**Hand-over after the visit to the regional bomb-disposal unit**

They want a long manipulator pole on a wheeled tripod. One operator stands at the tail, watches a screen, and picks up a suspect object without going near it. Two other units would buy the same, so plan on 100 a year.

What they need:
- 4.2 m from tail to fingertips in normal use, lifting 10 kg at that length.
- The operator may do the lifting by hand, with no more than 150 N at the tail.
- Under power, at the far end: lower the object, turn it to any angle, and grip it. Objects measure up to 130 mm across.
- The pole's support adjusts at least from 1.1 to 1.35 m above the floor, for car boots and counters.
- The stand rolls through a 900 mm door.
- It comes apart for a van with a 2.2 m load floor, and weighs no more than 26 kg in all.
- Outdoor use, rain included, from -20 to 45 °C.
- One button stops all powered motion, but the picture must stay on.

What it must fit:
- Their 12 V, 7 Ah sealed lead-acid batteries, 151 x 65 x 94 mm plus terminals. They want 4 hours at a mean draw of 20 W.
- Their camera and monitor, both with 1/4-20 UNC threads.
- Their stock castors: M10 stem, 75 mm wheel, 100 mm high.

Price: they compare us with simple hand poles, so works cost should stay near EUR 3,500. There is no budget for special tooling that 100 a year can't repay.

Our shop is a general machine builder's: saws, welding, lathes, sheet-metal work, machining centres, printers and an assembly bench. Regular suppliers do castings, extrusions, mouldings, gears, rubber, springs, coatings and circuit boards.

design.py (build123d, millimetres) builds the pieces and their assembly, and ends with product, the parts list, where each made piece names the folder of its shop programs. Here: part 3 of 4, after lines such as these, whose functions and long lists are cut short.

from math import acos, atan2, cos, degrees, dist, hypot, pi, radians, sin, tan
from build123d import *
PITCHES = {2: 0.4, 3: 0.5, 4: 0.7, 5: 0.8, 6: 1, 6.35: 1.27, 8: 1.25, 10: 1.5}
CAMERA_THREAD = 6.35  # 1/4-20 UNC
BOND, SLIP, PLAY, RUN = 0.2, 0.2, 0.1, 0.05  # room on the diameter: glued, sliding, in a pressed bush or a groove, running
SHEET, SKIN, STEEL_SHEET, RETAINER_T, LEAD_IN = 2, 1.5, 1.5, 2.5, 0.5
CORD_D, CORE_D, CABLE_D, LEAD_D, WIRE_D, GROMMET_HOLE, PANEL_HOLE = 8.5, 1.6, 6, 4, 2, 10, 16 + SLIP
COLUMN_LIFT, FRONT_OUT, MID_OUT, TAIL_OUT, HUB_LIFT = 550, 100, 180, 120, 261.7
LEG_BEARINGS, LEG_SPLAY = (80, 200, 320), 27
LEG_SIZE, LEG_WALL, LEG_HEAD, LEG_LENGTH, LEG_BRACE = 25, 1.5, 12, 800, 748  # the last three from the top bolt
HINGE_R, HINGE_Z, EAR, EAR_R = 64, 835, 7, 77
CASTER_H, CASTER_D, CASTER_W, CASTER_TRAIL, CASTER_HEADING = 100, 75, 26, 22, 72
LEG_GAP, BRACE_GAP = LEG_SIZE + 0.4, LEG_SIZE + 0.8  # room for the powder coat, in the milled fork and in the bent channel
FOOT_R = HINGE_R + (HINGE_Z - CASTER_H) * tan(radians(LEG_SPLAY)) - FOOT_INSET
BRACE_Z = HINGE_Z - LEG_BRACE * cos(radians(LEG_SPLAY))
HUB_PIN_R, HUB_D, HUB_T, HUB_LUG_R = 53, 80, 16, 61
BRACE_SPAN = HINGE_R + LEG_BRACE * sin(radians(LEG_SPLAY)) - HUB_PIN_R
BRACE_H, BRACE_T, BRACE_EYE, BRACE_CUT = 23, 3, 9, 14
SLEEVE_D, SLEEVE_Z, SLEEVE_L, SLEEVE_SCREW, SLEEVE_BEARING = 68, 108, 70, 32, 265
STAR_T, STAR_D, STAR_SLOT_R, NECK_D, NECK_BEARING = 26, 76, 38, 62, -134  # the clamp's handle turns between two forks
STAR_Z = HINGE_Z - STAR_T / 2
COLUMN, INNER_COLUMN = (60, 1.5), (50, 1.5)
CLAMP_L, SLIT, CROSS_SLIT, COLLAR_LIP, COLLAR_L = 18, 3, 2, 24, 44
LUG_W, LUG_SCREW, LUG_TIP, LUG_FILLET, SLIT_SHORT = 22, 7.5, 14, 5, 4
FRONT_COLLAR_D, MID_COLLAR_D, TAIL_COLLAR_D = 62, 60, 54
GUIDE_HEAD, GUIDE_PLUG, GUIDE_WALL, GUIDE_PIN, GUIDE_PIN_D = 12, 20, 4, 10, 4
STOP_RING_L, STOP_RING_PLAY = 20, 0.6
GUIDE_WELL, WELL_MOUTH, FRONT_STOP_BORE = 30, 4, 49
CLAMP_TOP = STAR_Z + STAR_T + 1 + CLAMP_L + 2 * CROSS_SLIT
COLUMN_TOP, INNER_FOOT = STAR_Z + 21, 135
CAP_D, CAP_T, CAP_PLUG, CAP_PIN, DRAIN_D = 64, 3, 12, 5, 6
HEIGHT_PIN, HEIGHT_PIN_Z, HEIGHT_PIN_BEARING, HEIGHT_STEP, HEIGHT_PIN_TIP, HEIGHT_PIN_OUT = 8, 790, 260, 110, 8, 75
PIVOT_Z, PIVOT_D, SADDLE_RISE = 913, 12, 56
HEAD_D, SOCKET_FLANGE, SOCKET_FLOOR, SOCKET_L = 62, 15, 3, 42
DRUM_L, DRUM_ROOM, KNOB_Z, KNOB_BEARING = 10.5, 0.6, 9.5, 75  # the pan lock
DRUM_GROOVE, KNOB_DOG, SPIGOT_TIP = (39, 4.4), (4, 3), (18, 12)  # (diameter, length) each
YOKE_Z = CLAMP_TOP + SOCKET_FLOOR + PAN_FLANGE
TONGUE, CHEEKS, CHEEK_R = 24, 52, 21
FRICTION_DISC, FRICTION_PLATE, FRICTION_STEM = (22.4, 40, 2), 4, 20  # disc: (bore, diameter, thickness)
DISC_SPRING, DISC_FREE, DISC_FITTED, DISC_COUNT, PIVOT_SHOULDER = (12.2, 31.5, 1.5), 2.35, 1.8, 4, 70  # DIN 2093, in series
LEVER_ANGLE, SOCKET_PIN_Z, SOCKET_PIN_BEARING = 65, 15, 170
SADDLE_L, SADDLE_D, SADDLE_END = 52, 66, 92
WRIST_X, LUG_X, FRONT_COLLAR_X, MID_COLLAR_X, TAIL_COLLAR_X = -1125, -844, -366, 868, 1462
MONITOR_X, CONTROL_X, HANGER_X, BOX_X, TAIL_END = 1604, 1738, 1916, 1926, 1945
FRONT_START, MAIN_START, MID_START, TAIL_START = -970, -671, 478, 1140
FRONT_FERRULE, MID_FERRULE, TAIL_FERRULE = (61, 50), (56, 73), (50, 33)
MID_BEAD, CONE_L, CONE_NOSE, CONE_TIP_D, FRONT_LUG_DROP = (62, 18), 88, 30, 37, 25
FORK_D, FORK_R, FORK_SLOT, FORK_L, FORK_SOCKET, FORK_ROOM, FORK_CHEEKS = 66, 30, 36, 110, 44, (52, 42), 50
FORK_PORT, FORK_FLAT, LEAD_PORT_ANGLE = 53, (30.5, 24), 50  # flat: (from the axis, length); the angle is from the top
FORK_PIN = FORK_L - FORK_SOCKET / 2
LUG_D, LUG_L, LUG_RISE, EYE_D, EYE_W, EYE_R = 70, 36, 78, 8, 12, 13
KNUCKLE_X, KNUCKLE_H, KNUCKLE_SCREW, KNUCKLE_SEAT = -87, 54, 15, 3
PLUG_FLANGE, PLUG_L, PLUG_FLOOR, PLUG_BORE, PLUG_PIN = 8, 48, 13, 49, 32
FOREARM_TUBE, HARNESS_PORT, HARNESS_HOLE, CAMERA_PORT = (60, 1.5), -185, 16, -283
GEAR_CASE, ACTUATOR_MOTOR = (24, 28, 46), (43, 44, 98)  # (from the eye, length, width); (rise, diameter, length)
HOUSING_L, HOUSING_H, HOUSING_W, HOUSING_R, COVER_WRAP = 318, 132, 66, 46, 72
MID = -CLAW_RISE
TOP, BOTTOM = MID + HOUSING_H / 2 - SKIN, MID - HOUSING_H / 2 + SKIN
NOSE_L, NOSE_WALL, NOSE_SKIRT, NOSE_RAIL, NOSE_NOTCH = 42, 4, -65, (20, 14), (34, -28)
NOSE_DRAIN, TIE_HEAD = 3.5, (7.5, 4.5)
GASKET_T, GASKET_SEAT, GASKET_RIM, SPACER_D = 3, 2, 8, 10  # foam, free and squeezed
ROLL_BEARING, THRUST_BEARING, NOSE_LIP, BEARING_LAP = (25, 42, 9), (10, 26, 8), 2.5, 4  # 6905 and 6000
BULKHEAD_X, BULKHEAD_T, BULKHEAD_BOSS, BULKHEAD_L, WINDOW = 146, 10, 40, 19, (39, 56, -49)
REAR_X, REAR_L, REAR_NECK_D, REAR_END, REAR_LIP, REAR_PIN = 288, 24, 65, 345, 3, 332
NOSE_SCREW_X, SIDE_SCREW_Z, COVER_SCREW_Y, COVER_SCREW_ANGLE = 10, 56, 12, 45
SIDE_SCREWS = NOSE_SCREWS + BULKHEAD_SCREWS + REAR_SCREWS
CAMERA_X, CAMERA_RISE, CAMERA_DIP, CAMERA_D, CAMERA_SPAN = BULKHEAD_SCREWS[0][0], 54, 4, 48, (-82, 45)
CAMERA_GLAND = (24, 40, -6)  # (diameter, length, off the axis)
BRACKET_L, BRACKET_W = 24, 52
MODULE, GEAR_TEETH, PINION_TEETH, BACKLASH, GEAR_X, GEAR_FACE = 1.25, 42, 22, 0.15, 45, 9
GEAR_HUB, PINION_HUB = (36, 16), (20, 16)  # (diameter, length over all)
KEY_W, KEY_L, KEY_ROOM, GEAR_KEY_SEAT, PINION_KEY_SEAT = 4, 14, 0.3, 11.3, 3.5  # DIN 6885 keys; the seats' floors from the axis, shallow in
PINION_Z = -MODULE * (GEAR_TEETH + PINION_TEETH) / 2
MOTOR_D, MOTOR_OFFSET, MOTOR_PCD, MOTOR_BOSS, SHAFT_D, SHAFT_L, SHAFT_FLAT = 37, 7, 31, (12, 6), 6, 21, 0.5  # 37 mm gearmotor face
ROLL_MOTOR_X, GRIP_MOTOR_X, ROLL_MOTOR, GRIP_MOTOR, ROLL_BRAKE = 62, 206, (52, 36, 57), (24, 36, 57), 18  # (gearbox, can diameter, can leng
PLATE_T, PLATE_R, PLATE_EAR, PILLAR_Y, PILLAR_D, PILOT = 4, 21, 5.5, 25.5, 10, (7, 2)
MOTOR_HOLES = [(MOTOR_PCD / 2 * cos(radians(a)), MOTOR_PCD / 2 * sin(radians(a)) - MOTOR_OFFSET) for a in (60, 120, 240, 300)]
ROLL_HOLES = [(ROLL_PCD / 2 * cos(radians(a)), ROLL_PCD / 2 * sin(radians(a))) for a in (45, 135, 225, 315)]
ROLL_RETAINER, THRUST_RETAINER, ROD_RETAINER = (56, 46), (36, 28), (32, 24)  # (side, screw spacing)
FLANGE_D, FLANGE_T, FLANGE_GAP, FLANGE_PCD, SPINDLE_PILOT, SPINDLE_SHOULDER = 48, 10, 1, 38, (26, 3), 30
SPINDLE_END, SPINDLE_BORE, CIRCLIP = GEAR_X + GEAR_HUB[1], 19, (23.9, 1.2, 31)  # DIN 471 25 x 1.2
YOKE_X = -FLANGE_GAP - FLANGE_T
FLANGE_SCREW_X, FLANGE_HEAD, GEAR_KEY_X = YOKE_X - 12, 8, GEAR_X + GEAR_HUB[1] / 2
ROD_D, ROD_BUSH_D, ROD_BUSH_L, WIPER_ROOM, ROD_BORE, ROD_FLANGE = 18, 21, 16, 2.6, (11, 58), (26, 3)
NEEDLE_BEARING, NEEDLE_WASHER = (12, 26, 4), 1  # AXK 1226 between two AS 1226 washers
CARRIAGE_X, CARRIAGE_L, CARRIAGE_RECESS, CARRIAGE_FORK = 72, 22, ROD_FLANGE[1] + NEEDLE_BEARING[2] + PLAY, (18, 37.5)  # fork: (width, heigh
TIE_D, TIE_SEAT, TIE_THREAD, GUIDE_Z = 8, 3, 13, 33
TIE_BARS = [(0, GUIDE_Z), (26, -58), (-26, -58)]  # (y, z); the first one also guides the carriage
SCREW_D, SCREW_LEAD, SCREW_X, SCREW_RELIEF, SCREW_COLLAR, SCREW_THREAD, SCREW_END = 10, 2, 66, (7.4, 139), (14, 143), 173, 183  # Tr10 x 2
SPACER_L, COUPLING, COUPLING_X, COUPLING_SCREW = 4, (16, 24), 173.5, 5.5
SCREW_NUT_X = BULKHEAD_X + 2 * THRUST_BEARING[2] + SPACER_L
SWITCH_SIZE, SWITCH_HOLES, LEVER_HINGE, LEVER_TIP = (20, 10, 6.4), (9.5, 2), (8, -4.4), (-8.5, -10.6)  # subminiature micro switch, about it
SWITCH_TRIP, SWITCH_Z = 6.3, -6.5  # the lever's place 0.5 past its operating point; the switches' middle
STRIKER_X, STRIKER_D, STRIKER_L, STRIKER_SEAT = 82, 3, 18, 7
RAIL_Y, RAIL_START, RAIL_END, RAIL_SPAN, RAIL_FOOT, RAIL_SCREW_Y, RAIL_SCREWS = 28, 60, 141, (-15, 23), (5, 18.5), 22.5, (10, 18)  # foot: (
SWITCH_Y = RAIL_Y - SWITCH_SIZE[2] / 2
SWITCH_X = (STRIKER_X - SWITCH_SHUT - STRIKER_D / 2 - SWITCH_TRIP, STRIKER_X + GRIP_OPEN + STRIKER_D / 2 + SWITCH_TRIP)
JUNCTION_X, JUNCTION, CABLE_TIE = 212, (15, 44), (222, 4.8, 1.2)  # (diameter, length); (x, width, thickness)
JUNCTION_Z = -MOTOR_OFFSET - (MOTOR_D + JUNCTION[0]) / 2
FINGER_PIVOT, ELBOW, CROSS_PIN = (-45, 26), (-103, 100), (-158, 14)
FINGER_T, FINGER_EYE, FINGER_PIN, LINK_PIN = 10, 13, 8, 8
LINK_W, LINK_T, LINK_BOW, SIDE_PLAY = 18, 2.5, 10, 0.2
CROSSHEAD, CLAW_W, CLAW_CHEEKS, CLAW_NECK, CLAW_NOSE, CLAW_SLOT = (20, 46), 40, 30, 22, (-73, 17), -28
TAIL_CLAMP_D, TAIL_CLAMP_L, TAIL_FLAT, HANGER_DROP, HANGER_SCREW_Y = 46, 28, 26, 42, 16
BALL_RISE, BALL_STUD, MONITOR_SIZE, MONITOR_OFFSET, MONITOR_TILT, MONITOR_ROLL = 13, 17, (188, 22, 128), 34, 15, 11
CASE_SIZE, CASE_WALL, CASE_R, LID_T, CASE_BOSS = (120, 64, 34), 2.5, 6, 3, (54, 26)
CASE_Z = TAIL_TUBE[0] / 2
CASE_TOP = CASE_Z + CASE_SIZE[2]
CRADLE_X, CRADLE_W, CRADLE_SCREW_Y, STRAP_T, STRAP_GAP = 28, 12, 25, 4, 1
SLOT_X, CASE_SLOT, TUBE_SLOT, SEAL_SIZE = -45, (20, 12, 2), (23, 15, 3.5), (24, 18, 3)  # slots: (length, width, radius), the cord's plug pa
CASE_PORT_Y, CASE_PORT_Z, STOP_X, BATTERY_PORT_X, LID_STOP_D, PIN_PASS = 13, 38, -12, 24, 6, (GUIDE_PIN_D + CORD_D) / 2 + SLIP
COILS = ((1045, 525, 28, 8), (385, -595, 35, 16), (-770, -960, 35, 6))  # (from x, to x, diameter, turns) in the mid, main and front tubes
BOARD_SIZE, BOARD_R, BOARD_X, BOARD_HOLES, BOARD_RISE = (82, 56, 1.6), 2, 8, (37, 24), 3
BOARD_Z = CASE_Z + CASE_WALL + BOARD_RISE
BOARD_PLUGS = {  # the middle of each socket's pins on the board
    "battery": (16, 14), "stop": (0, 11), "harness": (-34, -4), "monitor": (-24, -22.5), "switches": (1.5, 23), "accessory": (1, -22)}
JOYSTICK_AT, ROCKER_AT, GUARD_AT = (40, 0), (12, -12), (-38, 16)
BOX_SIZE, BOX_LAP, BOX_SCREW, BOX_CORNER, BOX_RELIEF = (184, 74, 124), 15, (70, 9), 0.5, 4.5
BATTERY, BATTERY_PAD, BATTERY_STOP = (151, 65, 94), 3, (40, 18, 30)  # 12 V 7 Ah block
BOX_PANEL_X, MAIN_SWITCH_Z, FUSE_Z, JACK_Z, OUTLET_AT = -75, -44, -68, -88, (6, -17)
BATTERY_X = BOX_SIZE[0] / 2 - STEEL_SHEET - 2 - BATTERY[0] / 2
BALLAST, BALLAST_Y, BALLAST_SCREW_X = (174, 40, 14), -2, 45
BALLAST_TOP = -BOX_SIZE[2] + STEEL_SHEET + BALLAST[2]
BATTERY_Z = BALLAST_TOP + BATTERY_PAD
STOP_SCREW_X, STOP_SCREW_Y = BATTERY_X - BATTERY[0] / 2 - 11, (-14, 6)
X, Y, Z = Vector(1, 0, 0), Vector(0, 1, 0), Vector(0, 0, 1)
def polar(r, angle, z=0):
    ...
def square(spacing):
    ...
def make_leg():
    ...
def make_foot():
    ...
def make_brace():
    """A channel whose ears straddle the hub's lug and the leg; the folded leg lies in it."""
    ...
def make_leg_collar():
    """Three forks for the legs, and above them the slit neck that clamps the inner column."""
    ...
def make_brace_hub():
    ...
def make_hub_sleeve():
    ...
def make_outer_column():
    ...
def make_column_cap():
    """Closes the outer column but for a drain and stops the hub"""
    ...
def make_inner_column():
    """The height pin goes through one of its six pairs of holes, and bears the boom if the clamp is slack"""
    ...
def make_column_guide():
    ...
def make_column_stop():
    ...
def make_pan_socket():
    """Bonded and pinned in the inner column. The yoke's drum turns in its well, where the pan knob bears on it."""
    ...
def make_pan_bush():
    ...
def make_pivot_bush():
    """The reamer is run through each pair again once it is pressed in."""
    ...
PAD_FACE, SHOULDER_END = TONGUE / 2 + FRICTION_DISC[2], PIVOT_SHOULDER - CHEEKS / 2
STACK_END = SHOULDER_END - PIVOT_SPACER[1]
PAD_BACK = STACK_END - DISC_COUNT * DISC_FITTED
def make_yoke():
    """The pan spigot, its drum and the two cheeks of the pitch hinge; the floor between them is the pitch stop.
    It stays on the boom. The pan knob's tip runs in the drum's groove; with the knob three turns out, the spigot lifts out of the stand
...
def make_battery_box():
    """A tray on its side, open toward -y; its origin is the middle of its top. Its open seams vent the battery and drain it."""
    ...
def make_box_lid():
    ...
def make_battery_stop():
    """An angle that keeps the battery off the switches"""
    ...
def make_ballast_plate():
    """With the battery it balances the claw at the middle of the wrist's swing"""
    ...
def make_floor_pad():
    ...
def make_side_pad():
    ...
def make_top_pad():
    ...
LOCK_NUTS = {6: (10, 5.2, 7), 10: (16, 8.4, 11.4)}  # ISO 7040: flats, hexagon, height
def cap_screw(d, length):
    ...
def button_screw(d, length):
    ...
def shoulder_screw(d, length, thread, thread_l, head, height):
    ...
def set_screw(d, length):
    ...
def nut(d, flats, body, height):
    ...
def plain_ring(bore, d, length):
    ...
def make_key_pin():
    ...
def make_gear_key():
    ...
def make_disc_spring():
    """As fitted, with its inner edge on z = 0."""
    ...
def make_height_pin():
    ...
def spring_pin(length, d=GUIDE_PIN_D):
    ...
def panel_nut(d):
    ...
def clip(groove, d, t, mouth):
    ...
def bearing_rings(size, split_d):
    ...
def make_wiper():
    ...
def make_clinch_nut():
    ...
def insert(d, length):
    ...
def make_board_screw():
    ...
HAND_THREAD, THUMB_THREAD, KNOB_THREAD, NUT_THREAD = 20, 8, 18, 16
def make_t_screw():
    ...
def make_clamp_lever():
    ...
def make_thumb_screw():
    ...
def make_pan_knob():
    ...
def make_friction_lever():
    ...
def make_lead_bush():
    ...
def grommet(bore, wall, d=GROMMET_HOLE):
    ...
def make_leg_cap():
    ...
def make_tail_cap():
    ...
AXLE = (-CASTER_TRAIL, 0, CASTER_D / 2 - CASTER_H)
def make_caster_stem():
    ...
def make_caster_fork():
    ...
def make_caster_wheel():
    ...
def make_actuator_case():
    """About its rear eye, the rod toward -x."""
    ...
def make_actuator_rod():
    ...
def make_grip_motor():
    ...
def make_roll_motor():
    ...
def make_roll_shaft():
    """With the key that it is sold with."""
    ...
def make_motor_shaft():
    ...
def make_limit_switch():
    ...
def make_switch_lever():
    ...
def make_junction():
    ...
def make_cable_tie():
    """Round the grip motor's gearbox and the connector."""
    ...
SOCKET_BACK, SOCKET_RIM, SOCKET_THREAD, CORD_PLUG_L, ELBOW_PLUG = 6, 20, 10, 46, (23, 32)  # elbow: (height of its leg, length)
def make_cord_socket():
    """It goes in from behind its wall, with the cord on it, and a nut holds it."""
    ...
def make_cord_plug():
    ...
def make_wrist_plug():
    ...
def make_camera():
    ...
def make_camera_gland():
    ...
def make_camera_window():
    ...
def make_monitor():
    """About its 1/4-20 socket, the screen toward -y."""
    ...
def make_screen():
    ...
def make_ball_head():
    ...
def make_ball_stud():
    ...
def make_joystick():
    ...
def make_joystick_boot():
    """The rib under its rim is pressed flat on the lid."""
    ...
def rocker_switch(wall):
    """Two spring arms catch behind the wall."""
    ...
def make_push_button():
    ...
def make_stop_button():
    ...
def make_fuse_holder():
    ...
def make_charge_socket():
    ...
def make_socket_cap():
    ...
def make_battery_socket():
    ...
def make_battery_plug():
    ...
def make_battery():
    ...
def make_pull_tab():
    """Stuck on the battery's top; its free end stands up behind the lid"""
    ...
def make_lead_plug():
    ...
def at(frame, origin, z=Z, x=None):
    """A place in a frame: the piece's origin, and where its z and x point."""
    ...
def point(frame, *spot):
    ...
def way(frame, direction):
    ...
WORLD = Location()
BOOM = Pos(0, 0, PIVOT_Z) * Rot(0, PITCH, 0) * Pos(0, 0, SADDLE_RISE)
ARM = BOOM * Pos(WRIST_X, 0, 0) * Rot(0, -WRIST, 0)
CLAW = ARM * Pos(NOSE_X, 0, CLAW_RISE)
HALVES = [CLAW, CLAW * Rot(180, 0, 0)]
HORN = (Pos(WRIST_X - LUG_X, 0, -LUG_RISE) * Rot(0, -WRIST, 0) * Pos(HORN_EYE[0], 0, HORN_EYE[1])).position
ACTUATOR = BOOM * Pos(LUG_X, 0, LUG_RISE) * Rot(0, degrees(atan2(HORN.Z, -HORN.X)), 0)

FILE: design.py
BRACKET = CLAW * Pos(CAMERA_X, 0, TOP + SKIN)
CAMERA = BRACKET * Pos(0, 0, CAMERA_RISE) * Rot(0, -CAMERA_DIP, 0)
ROLL_DRIVE = at(CLAW, (ROLL_MOTOR_X, 0, PINION_Z), -X, -Y)
GRIP_DRIVE = at(CLAW, (GRIP_MOTOR_X, 0, 0), -X, -Y)
BALL_HEAD = BOOM * Pos(MONITOR_X, 0, TAIL_FLAT)
BALL = BALL_HEAD * Pos(0, 0, BALL_RISE) * Rot(0, -MONITOR_ROLL, 0) * Rot(-MONITOR_TILT, 0, 0)
MONITOR = BALL * Pos(0, 0, BALL_STUD)
CONTROL = BOOM * Pos(CONTROL_X, 0, 0)
PANEL = CONTROL * Pos(0, 0, CASE_TOP + GASKET_SEAT + LID_T)
BOX = BOOM * Pos(BOX_X, 0, -HANGER_DROP)
OUTLET = at(BOX, (-BOX_SIZE[0] / 2, *OUTLET_AT), -X)
SPOKES = [Rot(0, 0, bearing) for bearing in LEG_BEARINGS]
LEGS = [spoke * Pos(HINGE_R, 0, HINGE_Z) * Rot(0, -LEG_SPLAY, 0) for spoke in SPOKES]
CASTERS = [Pos(polar(FOOT_R, bearing, CASTER_H)) * Rot(0, 0, CASTER_HEADING) for bearing in LEG_BEARINGS]
BRACE_PINS = [spoke * Pos(r, 0, BRACE_Z) for spoke in SPOKES for r in (HUB_PIN_R, HUB_PIN_R + BRACE_SPAN)]
THUMB = at(WORLD, polar(COLUMN[0] / 2 + THUMB_THREAD, SLEEVE_BEARING, SLEEVE_Z + SLEEVE_SCREW), polar(1, SLEEVE_BEARING))
KNOB = at(WORLD, polar(DRUM_GROOVE[0] / 2 + KNOB_THREAD, KNOB_BEARING, CLAMP_TOP + KNOB_Z), polar(1, KNOB_BEARING))
HEIGHT_LOCK = at(WORLD, polar(COLUMN[0] / 2, HEIGHT_PIN_BEARING, HEIGHT_PIN_Z), polar(1, HEIGHT_PIN_BEARING))
LEAD_PORT = BOOM * Pos(WRIST_X + FORK_PORT, 0, 0) * Rot(-LEAD_PORT_ANGLE, 0, 0)
SOCKET_Y = ((FORK_ROOM[0] / 2) ** 2 - (SOCKET_RIM / 2) ** 2) ** 0.5
WRIST_SOCKET = at(BOOM, (WRIST_X + FORK_PORT, SOCKET_Y, 0), Y, (-0.5, 0, -1))

GUIDE_SOCKETS = [at(BOOM, (start + GUIDE_WALL - GUIDE_HEAD, 0, 0), -X, Z) for start in (TAIL_START, MID_START, MAIN_START + GUIDE_WELL)]
SIDE_Y = HOUSING_W / 2 + GASKET_SEAT
LEAD_PLUG = at(WORLD, (112, -55, 8), -Y)
SADDLE_COLLARS = [at(BOOM, (k * SADDLE_END, 0, 0), -k * X, -Z) for k in (-1, 1)]
FRONT_COLLAR = at(BOOM * Rot(-FRONT_LUG_DROP, 0, 0), (FRONT_COLLAR_X, 0, 0), -X, Y)
MID_COLLAR = at(BOOM, (MID_COLLAR_X, 0, 0), -X, -Z)
TAIL_COLLAR = at(BOOM, (TAIL_COLLAR_X, 0, 0), -X, -Y)
TAIL_CLAMPS = [at(BOOM, (MONITOR_X, 0, 0), -X, -Y), at(BOOM, (HANGER_X, 0, 0), -X, Y)]
STOP_BUTTON = at(CONTROL, (STOP_X, CASE_SIZE[1] / 2, CASE_PORT_Z), Y, X)
FUSE, JACK = [at(BOX, (BOX_PANEL_X, BOX_SIZE[1] / 2, z), Y, X) for z in (FUSE_Z, JACK_Z)]


def along_boom(x, direction=X):
    return at(BOOM, (x, 0, 0), direction, Z)


def along_claw(x, direction=X):
    return at(CLAW, (x, 0, 0), direction, Z)


def pinch_screw(collar, d, z=CLAMP_L / 2, turn=0):
    return at(collar, (d / 2 + LUG_SCREW, -LUG_W / 2, z), -Y, Z) * Rot(0, 0, turn)


def across(frame, y, x=0, z=0):
    """A screw's head, a nut or a flange that lies on the face at y and points away from the middle."""
    return at(frame, (x, y, z), Y if y > 0 else -Y, X)


PLACES = {
    "T screw": [
        at(SPOKES[0] * Rot(0, 0, NECK_BEARING), (NECK_D / 2 + LUG_SCREW, -LUG_W / 2, CLAMP_TOP - CLAMP_L / 2), -Y, X),
        *[pinch_screw(collar, FRONT_COLLAR_D) for collar in (*SADDLE_COLLARS, FRONT_COLLAR)],
        pinch_screw(MID_COLLAR, MID_COLLAR_D), pinch_screw(TAIL_CLAMPS[0], TAIL_CLAMP_D, 0, 50)],
    "Clamp lever": [pinch_screw(TAIL_COLLAR, TAIL_COLLAR_D), pinch_screw(TAIL_CLAMPS[1], TAIL_CLAMP_D, 0, 200)],
    "Collar screw": [pinch_screw(collar, d, COLLAR_SCREWS[1])
        for collar, d in ((TAIL_COLLAR, TAIL_COLLAR_D), (MID_COLLAR, MID_COLLAR_D), (FRONT_COLLAR, FRONT_COLLAR_D))],
    "Cord socket": [*GUIDE_SOCKETS, WRIST_SOCKET],
    "Cord nut": [*[socket * Pos(0, 0, GUIDE_WALL) for socket in GUIDE_SOCKETS], WRIST_SOCKET * Pos(0, 0, FORK_FLAT[0] - SOCKET_Y)],
    "Key pin": [across(BOOM, LUG_D / 2, LUG_X), across(BOOM, FORK_D / 2, WRIST_X + FORK_PIN),
        across(ARM, FOREARM_TUBE[0] / 2, FOREARM_START + PLUG_FLANGE - PLUG_PIN), across(CLAW, REAR_NECK_D / 2, REAR_PIN, MID),
        at(WORLD, polar(INNER_COLUMN[0] / 2 - SLIP, SOCKET_PIN_BEARING, CLAMP_TOP - SOCKET_PIN_Z), polar(1, SOCKET_PIN_BEARING))],
    "Leg bolt": [across(leg, -LEG_GAP / 2 - EAR) for leg in LEGS],
    "Brace bolt": [across(pin, -BRACE_GAP / 2 - BRACE_T) for pin in BRACE_PINS],
    "Stand nut": [across(leg, LEG_GAP / 2 + EAR) for leg in LEGS] + [across(pin, BRACE_GAP / 2 + BRACE_T) for pin in BRACE_PINS],
    "Pivot bush": [across(frame, k * TONGUE / 2) for frame in (Pos(0, 0, PIVOT_Z), ARM) for k in (-1, 1)],
    "Friction disc": [across(WORLD, k * TONGUE / 2, 0, PIVOT_Z) for k in (-1, 1)],
    "Pivot screw": [across(WORLD, -CHEEKS / 2, 0, PIVOT_Z)],
    "Wrist screw": [across(ARM, -FORK_CHEEKS / 2)],
    "Pivot washer": [across(WORLD, SHOULDER_END, 0, PIVOT_Z), across(ARM, FORK_CHEEKS / 2)],
    "Disc spring": [at(WORLD, (0, PAD_BACK + (n + n % 2) * DISC_FITTED, PIVOT_Z), -Y if n % 2 else Y) for n in range(DISC_COUNT)],
    "Knuckle screw": [at(ARM, (KNUCKLE_X + KNUCKLE_SEAT - PLUG_FLOOR, 0, k * KNUCKLE_SCREW), -X) for k in (1, -1)],
    "Actuator pin": [across(ACTUATOR, -TONGUE / 2, x) for x in (0, -HORN.length)],
    "Actuator clip": [across(ACTUATOR, TONGUE / 2 + SLIP + RUN, x) for x in (0, -HORN.length)],
    "Side screw, thread lock": [across(CLAW, k * (SIDE_Y + SKIN), x, z) for k in (1, -1) for x, z in SIDE_SCREWS],
    "Side spacer": [across(CLAW, k * HOUSING_W / 2, x, z) for k in (1, -1) for x, z in SIDE_SCREWS],
    "Tie bar": [at(CLAW, (NOSE_L - TIE_SEAT, y, z), X) for y, z in TIE_BARS],
    "Front tie screw": [at(CLAW, (TIE_HEAD[1], y, z), -X) for y, z in TIE_BARS],
    "Rear tie screw": [at(CLAW, (BULKHEAD_X + BULKHEAD_T, y, z), X) for y, z in TIE_BARS],
    "Cover screw": [
        place for side in (1, -1) for place in (
            *[at(CLAW, (NOSE_SCREW_X, k * COVER_SCREW_Y, MID + side * HOUSING_H / 2), side * Z) for k in (1, -1)],
            *[at(CLAW, spot, -arc_screws(side)[1]) for spot in arc_screws(side, SKIN)[0]])] + [at(CLAW, (CAMERA_X, k * COVER_SCREW_Y, BOTTOM - SKIN), -Z)
            for k in (1, -1)],
    "Retainer screw": [
        *[at(CLAW, (NOSE_L + RETAINER_T, y, z), X) for y, z in square(ROLL_RETAINER[1])],
        *[at(CLAW, (BULKHEAD_X - RETAINER_T, y, z), -X) for y, z in square(THRUST_RETAINER[1])],
        *[at(CLAW, (CARRIAGE_X - RETAINER_T, y, z), -X) for y, z in square(ROD_RETAINER[1])]],
    "Motor screw": [GRIP_DRIVE * Pos(x, y, PLATE_T) for x, y in MOTOR_HOLES],
    "Gearbox screw": [ROLL_DRIVE * Pos(x, y, PLATE_T) for x, y in ROLL_HOLES],
    "Roll pillar screw": [at(ROLL_DRIVE, (k * PILLAR_Y, 0, 0), -Z) for k in (1, -1)],
    "Grip pillar screw": [at(GRIP_DRIVE, (k * PILLAR_Y, -MOTOR_OFFSET, 0), -Z) for k in (1, -1)],
    "Flange screw": [along_claw(FLANGE_SCREW_X, -X) * Pos(spot) for spot in flange_screws(0)],
    "Gear set screw": [at(CLAW, (GEAR_X + (GEAR_FACE + GEAR_HUB[1]) / 2, SHAFT_FLAT - ROLL_BEARING[0] / 2 - 6, 0), -Y)],
    "Pinion set screw": [at(CLAW, (GEAR_X - (PINION_HUB[1] - GEAR_FACE) / 2, 0, PINION_Z + PINION_HUB[0] / 2), Z)],
    "Coupling set screw": [at(CLAW, (COUPLING_X + x, SHAFT_FLAT - SHAFT_D / 2 - 6, 0), -Y) for x in (COUPLING_SCREW, COUPLING[1] - COUPLING_SCREW)],
    "Rail screw": [at(CLAW, (BULKHEAD_X - SHEET, RAIL_SCREW_Y, z), -X) for z in RAIL_SCREWS],
    "Switch screw": [at(CLAW, (x, RAIL_Y - SWITCH_SIZE[2], z), -Y) for x, z in switch_screws()],
    "Limit switch": [at(CLAW, (x, SWITCH_Y, SWITCH_Z), side, -Z) for x, side in zip(SWITCH_X, (Y, -Y))],
    "Finger screw": [across(CLAW, -CLAW_CHEEKS / 2, FINGER_PIVOT[0], k * FINGER_PIVOT[1]) for k in (1, -1)],
    "Finger washer": [across(CLAW, CLAW_CHEEKS / 2, FINGER_PIVOT[0], k * FINGER_PIVOT[1]) for k in (1, -1)],
    "Link pin": [across(CLAW, -FINGER_T / 2 - SIDE_PLAY - LINK_T, x, k * z) for k in (1, -1) for x, z in (CROSS_PIN, ELBOW)],
    "Link clip": [across(CLAW, FINGER_T / 2 + SIDE_PLAY + LINK_T + SLIP + RUN, x, k * z) for k in (1, -1) for x, z in (CROSS_PIN, ELBOW)],
    "Bracket screw": [BRACKET * Pos(0, k * COVER_SCREW_Y, SHEET) for k in (1, -1)],
    "Tilt screw": [across(CAMERA, k * (BRACKET_W / 2 + SHEET)) for k in (1, -1)],
    "Strap screw": [at(CONTROL, spot, -Z) for spot in four(CRADLE_X, CRADLE_SCREW_Y, -STRAP_GAP - STRAP_T)],
    "Strap insert": [at(CONTROL, spot, -Z) for spot in four(CRADLE_X, CRADLE_SCREW_Y, STRAP_GAP)],
    "Lid insert": [CONTROL * Pos(spot) for spot in four(*CASE_BOSS, CASE_TOP)],
    "Lid screw": [PANEL * Pos(spot) for spot in four(*CASE_BOSS, 0)],
    "Board screw": [CONTROL * Pos(spot) for spot in four(*BOARD_HOLES, BOARD_Z + BOARD_SIZE[2], BOARD_X)],
    "Cable grommet": [at(CONTROL, (-CASE_SIZE[0] / 2, -CASE_PORT_Y, CASE_PORT_Z), -X), at(CONTROL, (BATTERY_PORT_X, CASE_SIZE[1] / 2, CASE_PORT_Z), Y)],
    "Lead grommet": [at(CONTROL, (-CASE_SIZE[0] / 2, CASE_PORT_Y, CASE_PORT_Z), -X)],
    "Harness grommet": [at(ARM, (HARNESS_PORT, 0, -FOREARM_TUBE[0] / 2), -Z)],
    "Camera grommet": [at(ARM, (CAMERA_PORT, 0, FOREARM_TUBE[0] / 2), Z)],
    "Lead bush": [LEAD_PORT * Pos(0, 0, FORK_D / 2)],
    "Hanger screw": [at(BOX, (HANGER_X - BOX_X, k * HANGER_SCREW_Y, -STEEL_SHEET), -Z) for k in (1, -1)],
    "Ballast screw": [at(BOX, (k * BALLAST_SCREW_X, BALLAST_Y, -BOX_SIZE[2]), -Z) for k in (1, -1)],
    "Hand screw": [
        *[at(BOX, spot, Z) for spot in lid_screws(STEEL_SHEET + SLIP / 2)], *[at(BOX, spot, -Z) for spot in lid_screws(-BOX_SIZE[2] - STEEL_SHEET - SLIP / 2)]],
    "Box screw, thread lock": [at(BOX, (STOP_SCREW_X, y, BALLAST_TOP + STEEL_SHEET)) for y in STOP_SCREW_Y],
    "Clinch nut": [*[at(BOX, spot, -Z) for spot in lid_screws(-STEEL_SHEET)], *[at(BOX, spot, Z) for spot in lid_screws(STEEL_SHEET - BOX_SIZE[2])]],
    "Small panel nut": [at(PANEL, (*GUARD_AT, -LID_T), -Z, X), at(FUSE, (0, 0, -STEEL_SHEET), -Z, X)],
    "Large panel nut": [at(STOP_BUTTON, (0, 0, -CASE_WALL), -Z, X), at(OUTLET, (0, 0, -STEEL_SHEET), -Z, X)],
    "Socket nut": [at(JACK, (0, 0, -STEEL_SHEET), -Z, X)],
}


def placed(name, piece):
    return [place * piece for place in PLACES[name]]


if __name__ == "__main__":
    leg, foot, brace, leg_cap, collar, pan_bush = make_leg(), make_foot(), make_brace(), make_leg_cap(), make_saddle_collar(), make_pan_bush()
    caster_stem, caster_fork, caster_wheel = make_caster_stem(), make_caster_fork(), make_caster_wheel()
    side_plate, rod_bush = make_side_plate(), make_rod_bush()
    roll_pillar, grip_pillar, finger, pad, link = make_roll_pillar(), make_grip_pillar(), make_finger(), make_finger_pad(), make_link()
    strap, side_pad, lever = make_case_strap(), make_side_pad(), make_switch_lever()
    pin_clip, cord_plug, side_gasket, m4_set_screw = clip(6, 12, 0.7, 5.2), make_cord_plug(), make_side_gasket(), set_screw(4, 6)
    needle_x, (needle_bore, needle_d, needle_l) = CARRIAGE_X + ROD_FLANGE[1] + PLAY, NEEDLE_BEARING
    roll_inner, roll_outer = bearing_rings(ROLL_BEARING, 31)
    thrust_inner, thrust_outer = bearing_rings(THRUST_BEARING, 15.1)
    m3_screw, m6_nut, finger_nut, long_pin, cover = button_screw(3, 8), nut(6, *LOCK_NUTS[6]), nut(6, *LOCK_NUTS[6]), spring_pin(50), make_cover()
    roll_seats = [along_claw(x) for x in (NOSE_LIP, NOSE_L - ROLL_BEARING[2])]
    thrust_seats = [along_claw(BULKHEAD_X + n * THRUST_BEARING[2]) for n in (0, 1)]
    link_sides = (-FINGER_T / 2 - SIDE_PLAY, FINGER_T / 2 + SIDE_PLAY + LINK_T)
    link_run = Vector(ELBOW[0] - CROSS_PIN[0], 0, ELBOW[1] - CROSS_PIN[1])
    pad_seats = [at(half, ((a[0] + b[0]) / 2, 0, (a[1] + b[1]) / 2), (b[1] - a[1], 0, a[0] - b[0]), (b[0] - a[0], 0, b[1] - a[1])) for half in HALVES
        for a, b in jaw_faces()]
    box_back, box_middle = BOX_SIZE[1] / 2, -STEEL_SHEET / 2

    assembly = Compound(children=[
        Pos(0, 0, SLEEVE_Z) * make_outer_column(),  # Outer column-1
        Pos(0, 0, SLEEVE_Z) * make_column_cap(),  # Column cap-1
        at(WORLD, (0, -COLUMN[0] / 2, SLEEVE_Z + CAP_PLUG / 2), Y) * spring_pin(COLUMN[0], CAP_PIN),  # Cap pin-1
        SPOKES[0] * Pos(0, 0, STAR_Z) * make_leg_collar(),  # Leg collar-1
        Rot(0, 0, SLEEVE_BEARING) * Pos(0, 0, SLEEVE_Z) * make_hub_sleeve(),  # Hub sleeve-1
        SPOKES[0] * Pos(0, 0, BRACE_Z - HUB_T / 2) * make_brace_hub(),  # Brace hub-1
        THUMB * make_thumb_screw(),  # Thumb screw-1
        HEIGHT_LOCK * make_height_pin(),  # Height pin-1
        *[place * leg for place in LEGS],  # Leg
        *[place * Pos(0, 0, LEG_HEAD) * leg_cap for place in LEGS],  # Leg cap
        *[place * Pos(0, 0, -LEG_LENGTH) * foot for place in LEGS],  # Foot
        *[place * brace for place in BRACE_PINS[::2]],  # Brace
        *placed("Leg bolt", button_screw(6, 50)),  # Leg bolt
        *placed("Brace bolt", button_screw(6, 40)),  # Brace bolt
        *placed("Stand nut", m6_nut),  # Stand nut
        *[place * caster_stem for place in CASTERS],  # Caster stem
        *[place * caster_fork for place in CASTERS],  # Caster fork
        *[at(place, AXLE, Y) * caster_wheel for place in CASTERS],  # Caster wheel
        *placed("T screw", make_t_screw()),  # T screw
        *placed("Clamp lever", make_clamp_lever()),  # Clamp lever
        *placed("Collar screw", cap_screw(6, 20)),  # Collar screw

        Pos(0, 0, INNER_FOOT) * make_inner_column(),  # Inner column-1
        Pos(0, 0, INNER_FOOT) * make_column_guide(),  # Column guide-1
        Pos(0, 0, COLUMN_TOP - COLUMN_LIFT - STOP_RING_L) * make_column_stop(),  # Column stop-1
        *[at(place, (0, -25, GUIDE_PIN), Y) * long_pin for place in (Pos(0, 0, INNER_FOOT), along_boom(MAIN_START + GUIDE_WELL))],  # Guide pin
        Pos(0, 0, CLAMP_TOP) * make_pan_socket(),  # Pan socket-1
        *[at(WORLD, (0, 0, CLAMP_TOP + SOCKET_FLOOR - z), up) * pan_bush for z, up in ((0, Z), (SOCKET_L, -Z))],  # Pan bush
        KNOB * make_pan_knob(),  # Pan knob-1
        Pos(0, 0, YOKE_Z) * make_yoke(),  # Yoke-1
        *placed("Pivot bush", make_pivot_bush()),  # Pivot bush
        *placed("Pivot screw", shoulder_screw(PIVOT_D, PIVOT_SHOULDER, 10, 16, 18, 9)),  # Pivot screw
        *placed("Pivot washer", plain_ring(10.5, 20, 2)),  # Pivot washer
        *placed("Friction disc", plain_ring(*FRICTION_DISC)),  # Friction disc
        across(WORLD, PAD_FACE, 0, PIVOT_Z) * make_friction_pad(),  # Friction pad-1
        *placed("Disc spring", make_disc_spring()),  # Disc spring
        across(WORLD, STACK_END, 0, PIVOT_Z) * make_pivot_spacer(),  # Pivot spacer-1
        across(WORLD, SHOULDER_END + 2, 0, PIVOT_Z) * Rot(0, 0, 180 + LEVER_ANGLE) * make_friction_lever(),  # Friction lever-1

        BOOM * make_saddle(),  # Saddle-1
        along_boom(COLLAR_LIP - SADDLE_END) * make_saddle_tube(),  # Saddle tube-1
        *[place * collar for place in SADDLE_COLLARS],  # Saddle collar
        along_boom(MAIN_START) * make_main_tube(),  # Main tube-1
        along_boom(MAIN_START) * make_main_guide(),  # Main guide-1
        *placed("Cord socket", make_cord_socket()),  # Cord socket
        *placed("Cord nut", panel_nut(16)),  # Cord nut
        *[socket * cord_plug for socket in GUIDE_SOCKETS],  # Cord plug
        along_boom(FRONT_COLLAR_X - COLLAR_LIP - FRONT_OUT, -X) * make_main_stop(),  # Main stop-1
        MID_COLLAR * make_mid_collar(),  # Mid collar-1
        MID_COLLAR * Pos(0, 0, COLLAR_L) * make_mid_ferrule(),  # Mid ferrule-1

        along_boom(MID_START) * make_mid_tube(),  # Mid tube-1
        along_boom(MID_START) * make_mid_guide(),  # Mid guide-1
        at(along_boom(MID_START), (0, -22.5, GUIDE_PIN), Y) * spring_pin(45),  # Mid pin-1
        along_boom(MID_COLLAR_X - COLLAR_LIP - MID_OUT, -X) * make_mid_stop(),  # Mid stop-1
        TAIL_COLLAR * make_tail_collar(),  # Tail collar-1
        TAIL_COLLAR * Pos(0, 0, COLLAR_L) * make_tail_ferrule(),  # Tail ferrule-1

        along_boom(TAIL_START) * make_tail_tube(),  # Tail tube-1
        along_boom(TAIL_START) * make_tail_guide(),  # Tail guide-1
        at(along_boom(TAIL_START), (0, -18, GUIDE_PIN), Y) * spring_pin(36),  # Tail pin-1
        along_boom(TAIL_COLLAR_X - COLLAR_LIP - TAIL_OUT, -X) * make_tail_stop(),  # Tail stop-1
        along_boom(TAIL_COLLAR_X) * make_tail_cone(),  # Tail cone-1
        along_boom(TAIL_END) * make_tail_cap(),  # Tail cap-1
        TAIL_CLAMPS[0] * make_tail_clamp(),  # Tail clamp-1
        TAIL_CLAMPS[1] * make_box_hanger(),  # Box hanger-1
        BALL_HEAD * make_ball_head(),  # Ball head-1
        BALL * make_ball_stud(),  # Ball stud-1
        MONITOR * make_monitor(),  # Monitor-1
        MONITOR * make_screen(),  # Monitor screen-1
        CONTROL * make_control_case(),  # Control case-1
        PANEL * Pos(0, 0, -LID_T) * make_control_lid(),  # Control lid-1
        CONTROL * Pos(0, 0, CASE_TOP) * make_lid_gasket(),  # Lid gasket-1
        CONTROL * Pos(0, 0, CASE_Z + CASE_WALL) * make_cable_seal(),  # Cable seal-1
        *[CONTROL * Pos(k * CRADLE_X, 0, 0) * strap for k in (1, -1)],  # Case strap
        CONTROL * Pos(BOARD_X, 0, BOARD_Z) * make_driver_board(),  # Driver board-1
        *placed("Strap insert", insert(4, 6)),  # Strap insert
        *placed("Strap screw", cap_screw(4, 12)),  # Strap screw
        *placed("Lid insert", insert(3, 5)),  # Lid insert
        *placed("Lid screw", button_screw(3, 10)),  # Lid screw
        *placed("Board screw", make_board_screw()),  # Board screw
        *placed("Cable grommet", grommet(CABLE_D, CASE_WALL)),  # Cable grommet
        *placed("Lead grommet", grommet(LEAD_D, CASE_WALL)),  # Lead grommet
        PANEL * Pos(JOYSTICK_AT) * make_joystick(),  # Joystick-1
        PANEL * Pos(JOYSTICK_AT) * make_joystick_boot(),  # Joystick boot-1
        PANEL * Pos(ROCKER_AT) * rocker_switch(LID_T),  # Grip switch-1
        PANEL * Pos(GUARD_AT) * make_push_button(),  # Guard button-1
        STOP_BUTTON * make_stop_button(),  # Emergency stop button-1
        *placed("Small panel nut", panel_nut(12)),  # Small panel nut
        *placed("Large panel nut", panel_nut(16)),  # Large panel nut
        BOX * make_battery_box(),  # Battery box-1
        BOX * make_box_lid(),  # Box lid-1
        BOX * Pos(BATTERY_X - BATTERY[0] / 2, sum(STOP_SCREW_Y) / 2, BALLAST_TOP) * make_battery_stop(),  # Battery stop-1
        BOX * Pos(0, 0, STEEL_SHEET - BOX_SIZE[2]) * make_ballast_plate(),  # Ballast plate-1
        *placed("Ballast screw", button_screw(5, 10)),  # Ballast screw
        BOX * Pos(BATTERY_X, box_middle, BATTERY_Z) * make_battery(),  # Battery-1
        BOX * Pos(BATTERY_X - 25, box_middle, BATTERY_Z + BATTERY[2]) * make_pull_tab(),  # Pull tab-1
        BOX * Pos(BATTERY_X, box_middle, BATTERY_Z - BATTERY_PAD) * make_floor_pad(),  # Floor pad-1
        at(BOX, (BATTERY_X + 20, box_middle, -STEEL_SHEET), -Z, X) * make_top_pad(),  # Top pad-1
        *[at(BOX, (BATTERY_X, y, -BOX_SIZE[2] / 2), inward, X) * side_pad for y, inward in ((box_back - STEEL_SHEET, -Y), (-box_back, Y))],  # Side pad
        *placed("Hanger screw", button_screw(5, 10)),  # Hanger screw
        *placed("Box screw, thread lock", button_screw(4, 6)),  # Box screw, thread lock
        *placed("Hand screw", make_thumb_screw()),  # Hand screw
        *placed("Clinch nut", make_clinch_nut()),  # Clinch nut
        at(BOX, (BOX_PANEL_X, box_back, MAIN_SWITCH_Z), Y, Z) * rocker_switch(STEEL_SHEET),  # Main switch-1
        FUSE * make_fuse_holder(),  # Fuse holder-1
        JACK * make_charge_socket(),  # Charge socket-1
        JACK * make_socket_cap(),  # Socket cap-1

        *placed("Socket nut", nut(8, 13, 4, 4)),  # Socket nut
        OUTLET * make_battery_socket(),  # Battery socket-1
        OUTLET * make_battery_plug(),  # Battery plug-1
        LEAD_PLUG * make_lead_plug(),  # Accessory plug-1

        FRONT_COLLAR * make_front_collar(),  # Front collar-1
        FRONT_COLLAR * Pos(0, 0, COLLAR_L) * make_front_ferrule(),  # Front ferrule-1
        along_boom(FRONT_START) * make_front_tube(),  # Front tube-1
        along_boom(FRONT_START) * make_front_stop(),  # Front stop-1
        along_boom(WRIST_START) * make_wrist_tube(),  # Wrist tube-1
        BOOM * Pos(LUG_X, 0, 0) * make_actuator_lug(),  # Actuator lug-1
        along_boom(WRIST_X) * make_wrist_fork(),  # Wrist fork-1
        *placed("Key pin", make_key_pin()),  # Key pin
        WRIST_SOCKET * make_wrist_plug(),  # Wrist plug-1
        *placed("Lead bush", make_lead_bush()),  # Lead bush
        *placed("Wrist screw", shoulder_screw(PIVOT_D, FORK_CHEEKS, 10, 16, 18, 9)),  # Wrist screw
        across(ARM, FORK_CHEEKS / 2 + 2) * nut(10, *LOCK_NUTS[10]),  # Wrist nut-1
        ACTUATOR * make_actuator_case(),  # Actuator case-1
        ACTUATOR * Pos(-HORN.length, 0, 0) * make_actuator_rod(),  # Actuator rod-1
        *placed("Actuator pin", make_actuator_pin()),  # Actuator pin
        *placed("Actuator clip", pin_clip),  # Actuator clip

        ARM * make_knuckle(),  # Knuckle-1
        at(ARM, (KNUCKLE_X + KNUCKLE_SEAT, 0, 0), -X, Z) * make_forearm_plug(),  # Forearm plug-1
        *placed("Knuckle screw", cap_screw(8, 25)),  # Knuckle screw
        at(ARM, (FOREARM_START, 0, 0), -X, Z) * make_forearm(),  # Forearm-1
        *placed("Harness grommet", grommet(CABLE_D, FOREARM_TUBE[1], HARNESS_HOLE)),  # Harness grommet
        *placed("Camera grommet", grommet(LEAD_D, FOREARM_TUBE[1])),  # Camera grommet
        CLAW * make_rear_block(),  # Rear block-1
        CLAW * make_bulkhead(),  # Bulkhead-1
        CLAW * make_nose_block(),  # Nose block-1
        *placed("Tie bar", make_tie_bar()),  # Tie bar
        *placed("Front tie screw", cap_screw(4, 45)),  # Front tie screw
        *placed("Rear tie screw", cap_screw(4, 16)),  # Rear tie screw
        *[at(CLAW, (0, y, 0), -Y, X) * side_plate for y in (SIDE_Y + SKIN, -SIDE_Y)],  # Side plate
        *[at(CLAW, (0, y, 0), -Y, X) * side_gasket for y in (SIDE_Y, GASKET_T - SIDE_Y)],  # Side gasket
        *placed("Side spacer", plain_ring(5.3, SPACER_D, GASKET_SEAT)),  # Side spacer
        *[CLAW * Pos(0, 0, MID) * Rot(turn, 0, 0) * cover for turn in (0, 180)],  # Cover
        *placed("Side screw, thread lock", button_screw(5, 12)),  # Side screw, thread lock
        *placed("Cover screw", m3_screw),  # Cover screw
        at(CLAW, (JUNCTION_X, 0, JUNCTION_Z), X) * make_junction(),  # Housing connector-1
        CLAW * make_cable_tie(),  # Cable tie-1
        BRACKET * make_camera_bracket(),  # Camera bracket-1
        *placed("Bracket screw", button_screw(3, 10)),  # Bracket screw
        CAMERA * make_camera(),  # Camera-1
        CAMERA * make_camera_window(),  # Camera window-1
        at(CAMERA, (CAMERA_SPAN[1], 0, CAMERA_GLAND[2]), X) * make_camera_gland(),  # Camera gland-1
        *placed("Tilt screw", button_screw(CAMERA_THREAD, 9.5)),  # Tilt screw

        *[place * roll_outer for place in roll_seats],  # Roll bearing outer
        *[place * roll_inner for place in roll_seats],  # Roll bearing inner
        along_claw(NOSE_LIP + ROLL_BEARING[2]) * make_bearing_spacer(),  # Bearing spacer-1
        along_claw(NOSE_LIP + ROLL_BEARING[2]) * make_inner_spacer(),  # Inner spacer-1
        along_claw(NOSE_L) * make_roll_retainer(),  # Roll retainer-1
        *placed("Retainer screw", m3_screw),  # Retainer screw
        at(CLAW, (0, 0, 0), X, -Y) * make_spindle(),  # Spindle-1
        along_claw(NOSE_L + 1.5 * PLAY) * clip(CIRCLIP[0], CIRCLIP[2], CIRCLIP[1], 4),  # Spindle circlip-1
        *[along_claw(x) * rod_bush for x in (YOKE_X - SPINDLE_PILOT[1] + WIPER_ROOM, SPINDLE_END - ROD_BUSH_L)],  # Rod bush
        along_claw(YOKE_X - SPINDLE_PILOT[1] + WIPER_ROOM / 2) * make_wiper(),  # Wiper ring-1
        along_claw(GEAR_X) * make_roll_gear(),  # Roll gear-1
        at(CLAW, (GEAR_KEY_X, 0, GEAR_KEY_SEAT), Z, X) * make_gear_key(),  # Gear key-1
        *placed("Gear set screw", m4_set_screw),  # Gear set screw
        at(CLAW, (GEAR_X + GEAR_FACE, 0, PINION_Z), -X, -Y) * make_roll_pinion(),  # Roll pinion-1
        *placed("Pinion set screw", set_screw(4, 4)),  # Pinion set screw
        ROLL_DRIVE * make_roll_motor(),  # Roll motor-1
        ROLL_DRIVE * make_roll_shaft(),  # Roll motor shaft-1
        ROLL_DRIVE * make_roll_plate(),  # Roll plate-1
        *placed("Gearbox screw", button_screw(4, 10)),  # Gearbox screw
        GRIP_DRIVE * make_grip_motor(),  # Grip motor-1
        GRIP_DRIVE * make_motor_shaft(),  # Grip motor shaft-1
        GRIP_DRIVE * make_motor_plate(),  # Motor plate-1
        *placed("Motor screw", m3_screw),  # Motor screw
        *[ROLL_DRIVE * Pos(k * PILLAR_Y, 0, PLATE_T) * roll_pillar for k in (1, -1)],  # Roll pillar
        *[GRIP_DRIVE * Pos(k * PILLAR_Y, -MOTOR_OFFSET, PLATE_T) * grip_pillar for k in (1, -1)],  # Grip pillar
        *placed("Roll pillar screw", cap_screw(4, 30)),  # Roll pillar screw
        *placed("Grip pillar screw", cap_screw(4, 60)),  # Grip pillar screw
        *[place * thrust_outer for place in thrust_seats],  # Thrust bearing outer
        *[place * thrust_inner for place in thrust_seats],  # Thrust bearing inner
        along_claw(BULKHEAD_X, -X) * make_thrust_retainer(),  # Thrust retainer-1
        at(CLAW, (0, 0, 0), X, -Y) * make_lead_screw(),  # Lead screw-1
        along_claw(BULKHEAD_X + 2 * THRUST_BEARING[2]) * make_screw_spacer(),  # Screw spacer-1
        along_claw(SCREW_NUT_X) * nut(10, 16, 5, 5),  # Bearing nut-1
        at(CLAW, (COUPLING_X, 0, 0), X, -Y) * make_coupling(),  # Coupling-1
        *placed("Coupling set screw", m4_set_screw),  # Coupling set screw
        along_claw(CARRIAGE_X) * make_nut_carriage(),  # Nut carriage-1
        at(CLAW, (STRIKER_X, ROD_RETAINER[0] / 2 - STRIKER_SEAT, 0), Y) * spring_pin(STRIKER_L, STRIKER_D),  # Striker pin-1
        along_claw(needle_x + NEEDLE_WASHER) * plain_ring(needle_bore, needle_d, needle_l - NEEDLE_WASHER),  # Needle bearing-1
        along_claw(needle_x) * plain_ring(needle_bore, needle_d, NEEDLE_WASHER),  # Needle washer-1
        along_claw(CARRIAGE_X, -X) * make_rod_retainer(),  # Rod retainer-1
        along_claw(0) * make_push_rod(),  # Push rod-1
        CLAW * make_switch_rail(),  # Switch rail-1
        *placed("Rail screw", m3_screw),  # Rail screw
        *placed("Limit switch", make_limit_switch()),  # Limit switch
        *placed("Limit switch", lever),  # Switch lever
        *placed("Switch screw", cap_screw(2, 10)),  # Switch screw

        CLAW * make_claw_yoke(),  # Claw yoke-1
        *placed("Flange screw", cap_screw(4, 20)),  # Flange screw
        at(CLAW, (CROSS_PIN[0], 0, 0), -Y, X) * make_crosshead(),  # Crosshead-1
        along_claw(CROSS_PIN[0] - CROSSHEAD[0] / 2, -X) * button_screw(6, 30),  # Crosshead screw-1
        *[at(half, (0, 0, 0), -Y, X) * finger for half in HALVES],  # Finger
        *[place * pad for place in pad_seats],  # Finger pad
        *placed("Finger screw", shoulder_screw(FINGER_PIN, CLAW_CHEEKS, 6, 11, 13, 5.5)),  # Finger screw
        *placed("Finger washer", plain_ring(6.4, 12, 1.6)),  # Finger washer
        *[place * Pos(0, 0, 1.6) * finger_nut for place in PLACES["Finger washer"]],  # Finger nut
        *[at(half, (CROSS_PIN[0], y, CROSS_PIN[1]), -Y, link_run) * link for half in HALVES for y in link_sides],  # Link
        *placed("Link pin", make_link_pin()),  # Link pin
        *placed("Link clip", pin_clip),  # Link clip
    ])


# ================================================================ product
def copies(name, *numbers):
    """Copies by number; with no number, all that have a place."""
    return [f"{name}-{n}" for n in numbers or range(1, len(PLACES[name]) + 1)]


def run(name, first, last):
    return copies(name, *range(first, last + 1))


def ones(*names):
    return [f"{name}-1" for name in names]


def connector(n):
    return [f"Cord {part}-{n}" for part in ("socket", "nut", "plug")]


def made(material, finish, *names):
    return {name: {"folder": name.lower().replace(" ", "_"), "material": material, "finish": finish} for name in names}


def standard(size, *names, finish="blackened steel"):
    return {name: {"bought": size, "finish": finish} for name in names}


def unit(label, finish, material, grams, *threads, **more):
    return {"bought": label, "finish": finish, "material": material, "grams": grams, **({"threads": list(threads)} if threads else {}), **more}


def thread(male, d, start, end, pitch=None):
    return {"male": male, "d": d, "pitch": pitch or PITCHES[d], "from": list(start), "to": list(end)}


def put(names, frame=None, direction=Z, travel=30):
    return {"put": [names] if isinstance(names, str) else names, **({"from": way(frame, direction), "travel": travel} if frame is not None else {})}


def fasten(name, *numbers, travel=20, way_in=Z):
    """Screws, nuts, pins and clips, each along its own axis."""
    return [put(copy, PLACES[name][int(copy.rpartition("-")[2]) - 1], way_in, travel) for copy in copies(name, *numbers)]


def group(name, *steps):
    return {"group": name, "steps": [s for step in steps for s in (step if isinstance(step, list) else [step])]}


def joint(name, kind, on, moves, frame, spot, axis, limits=None, **more):
    return {"name": name, "type": kind, "on": on, "moves": moves, "at": point(frame, *spot), "axis": way(frame, axis),
        **({"range": list(limits)} if limits else {}), **more}


def cable(d, *stops, finish="black rubber"):
    """Stops are (body, frame, point) and, where the cable is led, its direction."""
    spots = [Vector(point(frame, *spot)) for _, frame, spot, *_ in stops]
    runs = [(b - a).normalized() for a, b in zip(spots, spots[1:])]
    free = [(a + b).normalized() for a, b in zip(runs[:1] + runs, runs + runs[-1:])]
    ways = [way(stop[1], Vector(stop[3]).normalized()) if len(stop) > 3 else list(own) for stop, own in zip(stops, free)]
    return {"d": d, "finish": finish, "through": [[stop[0], list(spot), heading] for stop, spot, heading in zip(stops, spots, ways)]}


if __name__ == "__main__":
    AL, AL_SHEET, STAINLESS, BRONZE = "aluminium 6061-T6", "aluminium 5052-H32", "stainless steel 303", "phosphor bronze"
    BLACK, GREY, SILVER, ZINC = "#141416 paint", "#5a5a62 anodised", "#c4c4cc anodised", "zinc steel"
    ANODISED, BLACK_ZINC = "#141416 anodised", "#141416 zinc"
    CASTER = "swivel caster 75 mm with brake, M10 stem, 50 kg"
    ACTUATOR_NAME = "linear actuator 12 V 60 W, 2500 N, 100 mm stroke, 5.5 mm/s, self-locking lead screw, limit switches, keyed plug"
    ROLL_NAME = ("planetary geared DC motor 42 mm 12 V 12 W, 156:1, 3 N m, 15 rpm, steel gears for 15 N m, keyed 12 mm shaft in two ball bearings, "
        "suppressed, with spring-applied brake 12 V 2 W, 0.07 N m")
    GRIP_NAME = "geared DC motor 37 mm 12 V 30 W, 50:1, 1.1 N m, 160 rpm, suppressed"
    NEEDLE_NAME, CORD_NAME = "needle thrust bearing AXK 1226 with two AS 1226 washers", "keyed push-pull connector 12-pole 6 A, for cores to 0.75 mm2, IP67"
    ROLL_BEARING_NAME = "sealed ball bearing 6905-2RS 25 x 42 x 9"
    SWITCH_NAME = "changeover lever micro switch 5 A with bypass diode, and braking diode at the open end"
    CAMERA_NAME = "infrared camera 1080p 12 V 2 W, IP68"
    MONITOR_NAME, BALL_NAME, PLUG_NAME = "7-inch monitor 12 V 5 W", "mini ball head 1/4-20 with lock knob", "GX16 keyed connector 2-pole 10 A"
    hand_thread = thread(True, 6, (0, 0, 0), (0, 0, -HAND_THREAD))
    mid_in = TAIL_COLLAR_X - COLLAR_L - TAIL_FERRULE[1] - MID_COLLAR_X
    can_end, plug_z = -GEAR_CASE[0] - GEAR_CASE[1] - ACTUATOR_MOTOR[2], BOARD_Z + BOARD_SIZE[2]
    roll_tags, grip_tags = ROLL_MOTOR_X + ROLL_MOTOR[0] + ROLL_MOTOR[2] + ROLL_BRAKE + 4, GRIP_MOTOR_X + GRIP_MOTOR[0] + GRIP_MOTOR[2] + 3
    port_x, shut_tag, open_tag = WRIST_X + FORK_PORT, SWITCH_X[0] - SWITCH_SIZE[1] / 2 - 1, SWITCH_X[1] + SWITCH_SIZE[1] / 2 + 1
    seal_top, junction_end = CASE_Z + CASE_WALL + SEAL_SIZE[2], JUNCTION_X + JUNCTION[1]
    tag_x, tag_z, socket_x = BATTERY_X - BATTERY[0] / 2 + 8, BATTERY_Z + BATTERY[2] + 3, 13 - BOX_SIZE[0] / 2

    def plug(name, rise=5, y=0):
        return ("tail", CONTROL * Pos(BOARD_X, y, 0), (*BOARD_PLUGS[name], plug_z + rise))

    def coiled(inner, outer, n):
        """From the plug on one guide ring, in quarter turns along the tube that this slides in."""
        start, end, d, turns = COILS[n]
        rise = (end - start) / turns
        return [(inner, GUIDE_SOCKETS[n], (0, 0, CORD_PLUG_L), Z),
            *[(outer, BOOM * Rot(90 * k, 0, 0), (start + rise * k / 4, 0, -d / 2), (rise, pi * d, 0)) for k in range(4 * turns + 1)]]

    def under_pin(body, n):
        """The cord is tied to the guide ring's pin, and ends on the socket behind it."""
        return [(body, GUIDE_SOCKETS[n], (-PIN_PASS, 0, z), Z) for z in (GUIDE_WALL - GUIDE_HEAD - GUIDE_PLUG, -SOCKET_BACK)]

    def junction(y, z):
        return ("forearm", CLAW, (JUNCTION_X, y, JUNCTION_Z + z), -X)

    product = {
        "name": "Tripod-mounted telescopic bomb-disposal manipulator arm",
        "yearly": 100,
        "pieces": {
            **made(AL, BLACK, "Leg"), **made(AL, ANODISED, "Column cap"),
            **made(AL, ANODISED, "Outer column", "Inner column", "Leg collar", "Hub sleeve", "Brace hub", "Foot", "Pan socket", "Yoke", "Saddle",
                "Saddle tube", "Saddle collar"),
            **made(AL, ANODISED, "Mid collar", "Mid ferrule", "Tail collar", "Tail ferrule", "Tail cone", "Tail clamp", "Box hanger", "Wrist tube",
                "Actuator lug", "Wrist fork"),
            **made(AL, ANODISED, "Tail tube", "Knuckle", "Forearm plug", "Forearm", "Rear block", "Nose block", "Claw yoke", "Finger"),
            **made(AL, GREY, "Front tube", "Main tube", "Mid tube"),
            **made(AL, SILVER, "Front collar", "Front ferrule"),
            **made(AL, "aluminium", "Column stop", "Front stop", "Main stop", "Mid stop", "Tail stop", "Bulkhead", "Bearing spacer", "Inner spacer",
                "Motor plate", "Roll plate", "Roll pillar", "Grip pillar"),
            **made(AL_SHEET, BLACK, "Brace", "Side plate", "Cover", "Camera bracket"),
            **made(AL_SHEET, "aluminium", "Switch rail"),
            **made("acetal (POM)", "white plastic", "Column guide", "Main guide", "Mid guide", "Tail guide"),
            **made(BRONZE, "bronze", "Pan bush", "Pivot bush", "Rod bush"),
            "Nut carriage": {**made(BRONZE, "bronze", "Nut carriage")["Nut carriage"],
                "threads": [thread(False, SCREW_D, (0, 0, CARRIAGE_RECESS), (0, 0, CARRIAGE_L), SCREW_LEAD)]},
            "Lead screw": {**made("steel C45", "blackened steel", "Lead screw")["Lead screw"], "threads": [
                thread(True, SCREW_D, (0, 0, SCREW_X), (0, 0, SCREW_RELIEF[1]), SCREW_LEAD),
                thread(True, THRUST_BEARING[0], (0, 0, SCREW_NUT_X - 2), (0, 0, SCREW_THREAD), 1)]},
            **made(STAINLESS, "stainless steel", "Friction pad", "Pivot spacer", "Actuator pin", "Link pin", "Screw spacer", "Coupling", "Tie bar"),
            **made("stainless steel 304", "stainless steel", "Roll retainer", "Thrust retainer", "Rod retainer"),
            **made("steel C45", "blackened steel", "Roll pinion", "Roll gear"), **made("steel C45", BLACK_ZINC, "Spindle", "Crosshead"),
            **made("aluminium 7075-T6", ANODISED, "Push rod"),
            **made("mild steel S235", BLACK_ZINC, "Link"), **made("mild steel S235", BLACK, "Ballast plate"),
            **made("steel DC01", BLACK, "Battery box", "Box lid", "Battery stop"),
            **made("rubber EPDM", "black rubber", "Finger pad", "Cable seal"),
            **made("foam", "dark grey foam", "Lid gasket", "Side gasket", "Floor pad", "Side pad", "Top pad"),
            **made("PA12", "black plastic", "Control case", "Control lid", "Case strap"),
            **made("FR4", "green", "Driver board"),

            **standard("ISO7380 M3x8", "Cover screw", "Retainer screw", "Motor screw", "Rail screw"),
            **standard("ISO7380 M4x6", "Box screw, thread lock"), **standard("ISO7380 M3x10", "Bracket screw", "Lid screw"),
            **standard("ISO7380 M5x10", "Hanger screw", "Ballast screw"), **standard("ISO7380 M5x12", "Side screw, thread lock"),
            **standard("ISO7380 M6x30", "Crosshead screw"), **standard("ISO7380 M6x40", "Brace bolt"), **standard("ISO7380 M6x50", "Leg bolt"),
            **standard("ISO7380 M4x10", "Gearbox screw"), **standard("ISO4762 M6x20", "Collar screw"),
            **standard("ISO4762 M2x10", "Switch screw"), **standard("ISO4762 M4x12", "Strap screw"),
            **standard("ISO4762 M4x16", "Rear tie screw"), **standard("ISO4762 M4x20", "Flange screw"), **standard("ISO4762 M4x45", "Front tie screw"),
            **standard("ISO4762 M4x30", "Roll pillar screw"), **standard("ISO4762 M4x60", "Grip pillar screw"), **standard("ISO4762 M8x25", "Knuckle screw"),
            **standard("ISO4026 M4x6", "Gear set screw", "Coupling set screw"),
            **standard("ISO4026 M4x4", "Pinion set screw"), **standard("TAPPING 2.9x6.5", "Board screw"),
            **standard("ISO7040 M6", "Stand nut", "Finger nut"), **standard("ISO7040 M10", "Wrist nut"), **standard("ISO4035 M10x1", "Bearing nut"),
            **standard("ISO4035 M8x1", "Socket nut"),
            **standard("ISO7089 M6", "Finger washer"), **standard("ISO7089 M10", "Pivot washer"), **standard("DIN6799 6", "Link clip", "Actuator clip"),
            **standard("CLINCH M4", "Clinch nut", finish=ZINC),
            **standard("INSERT M3x5", "Lid insert", finish="brass"), **standard("INSERT M4x6", "Strap insert", finish="brass"),
            **standard("BEARING 6000", "Thrust bearing outer", "Thrust bearing inner", finish="steel"),
            **standard("ORING 18x2", "Wiper ring", finish="black rubber"), **standard("JACK 5.5x2.1", "Charge socket", finish="steel"),
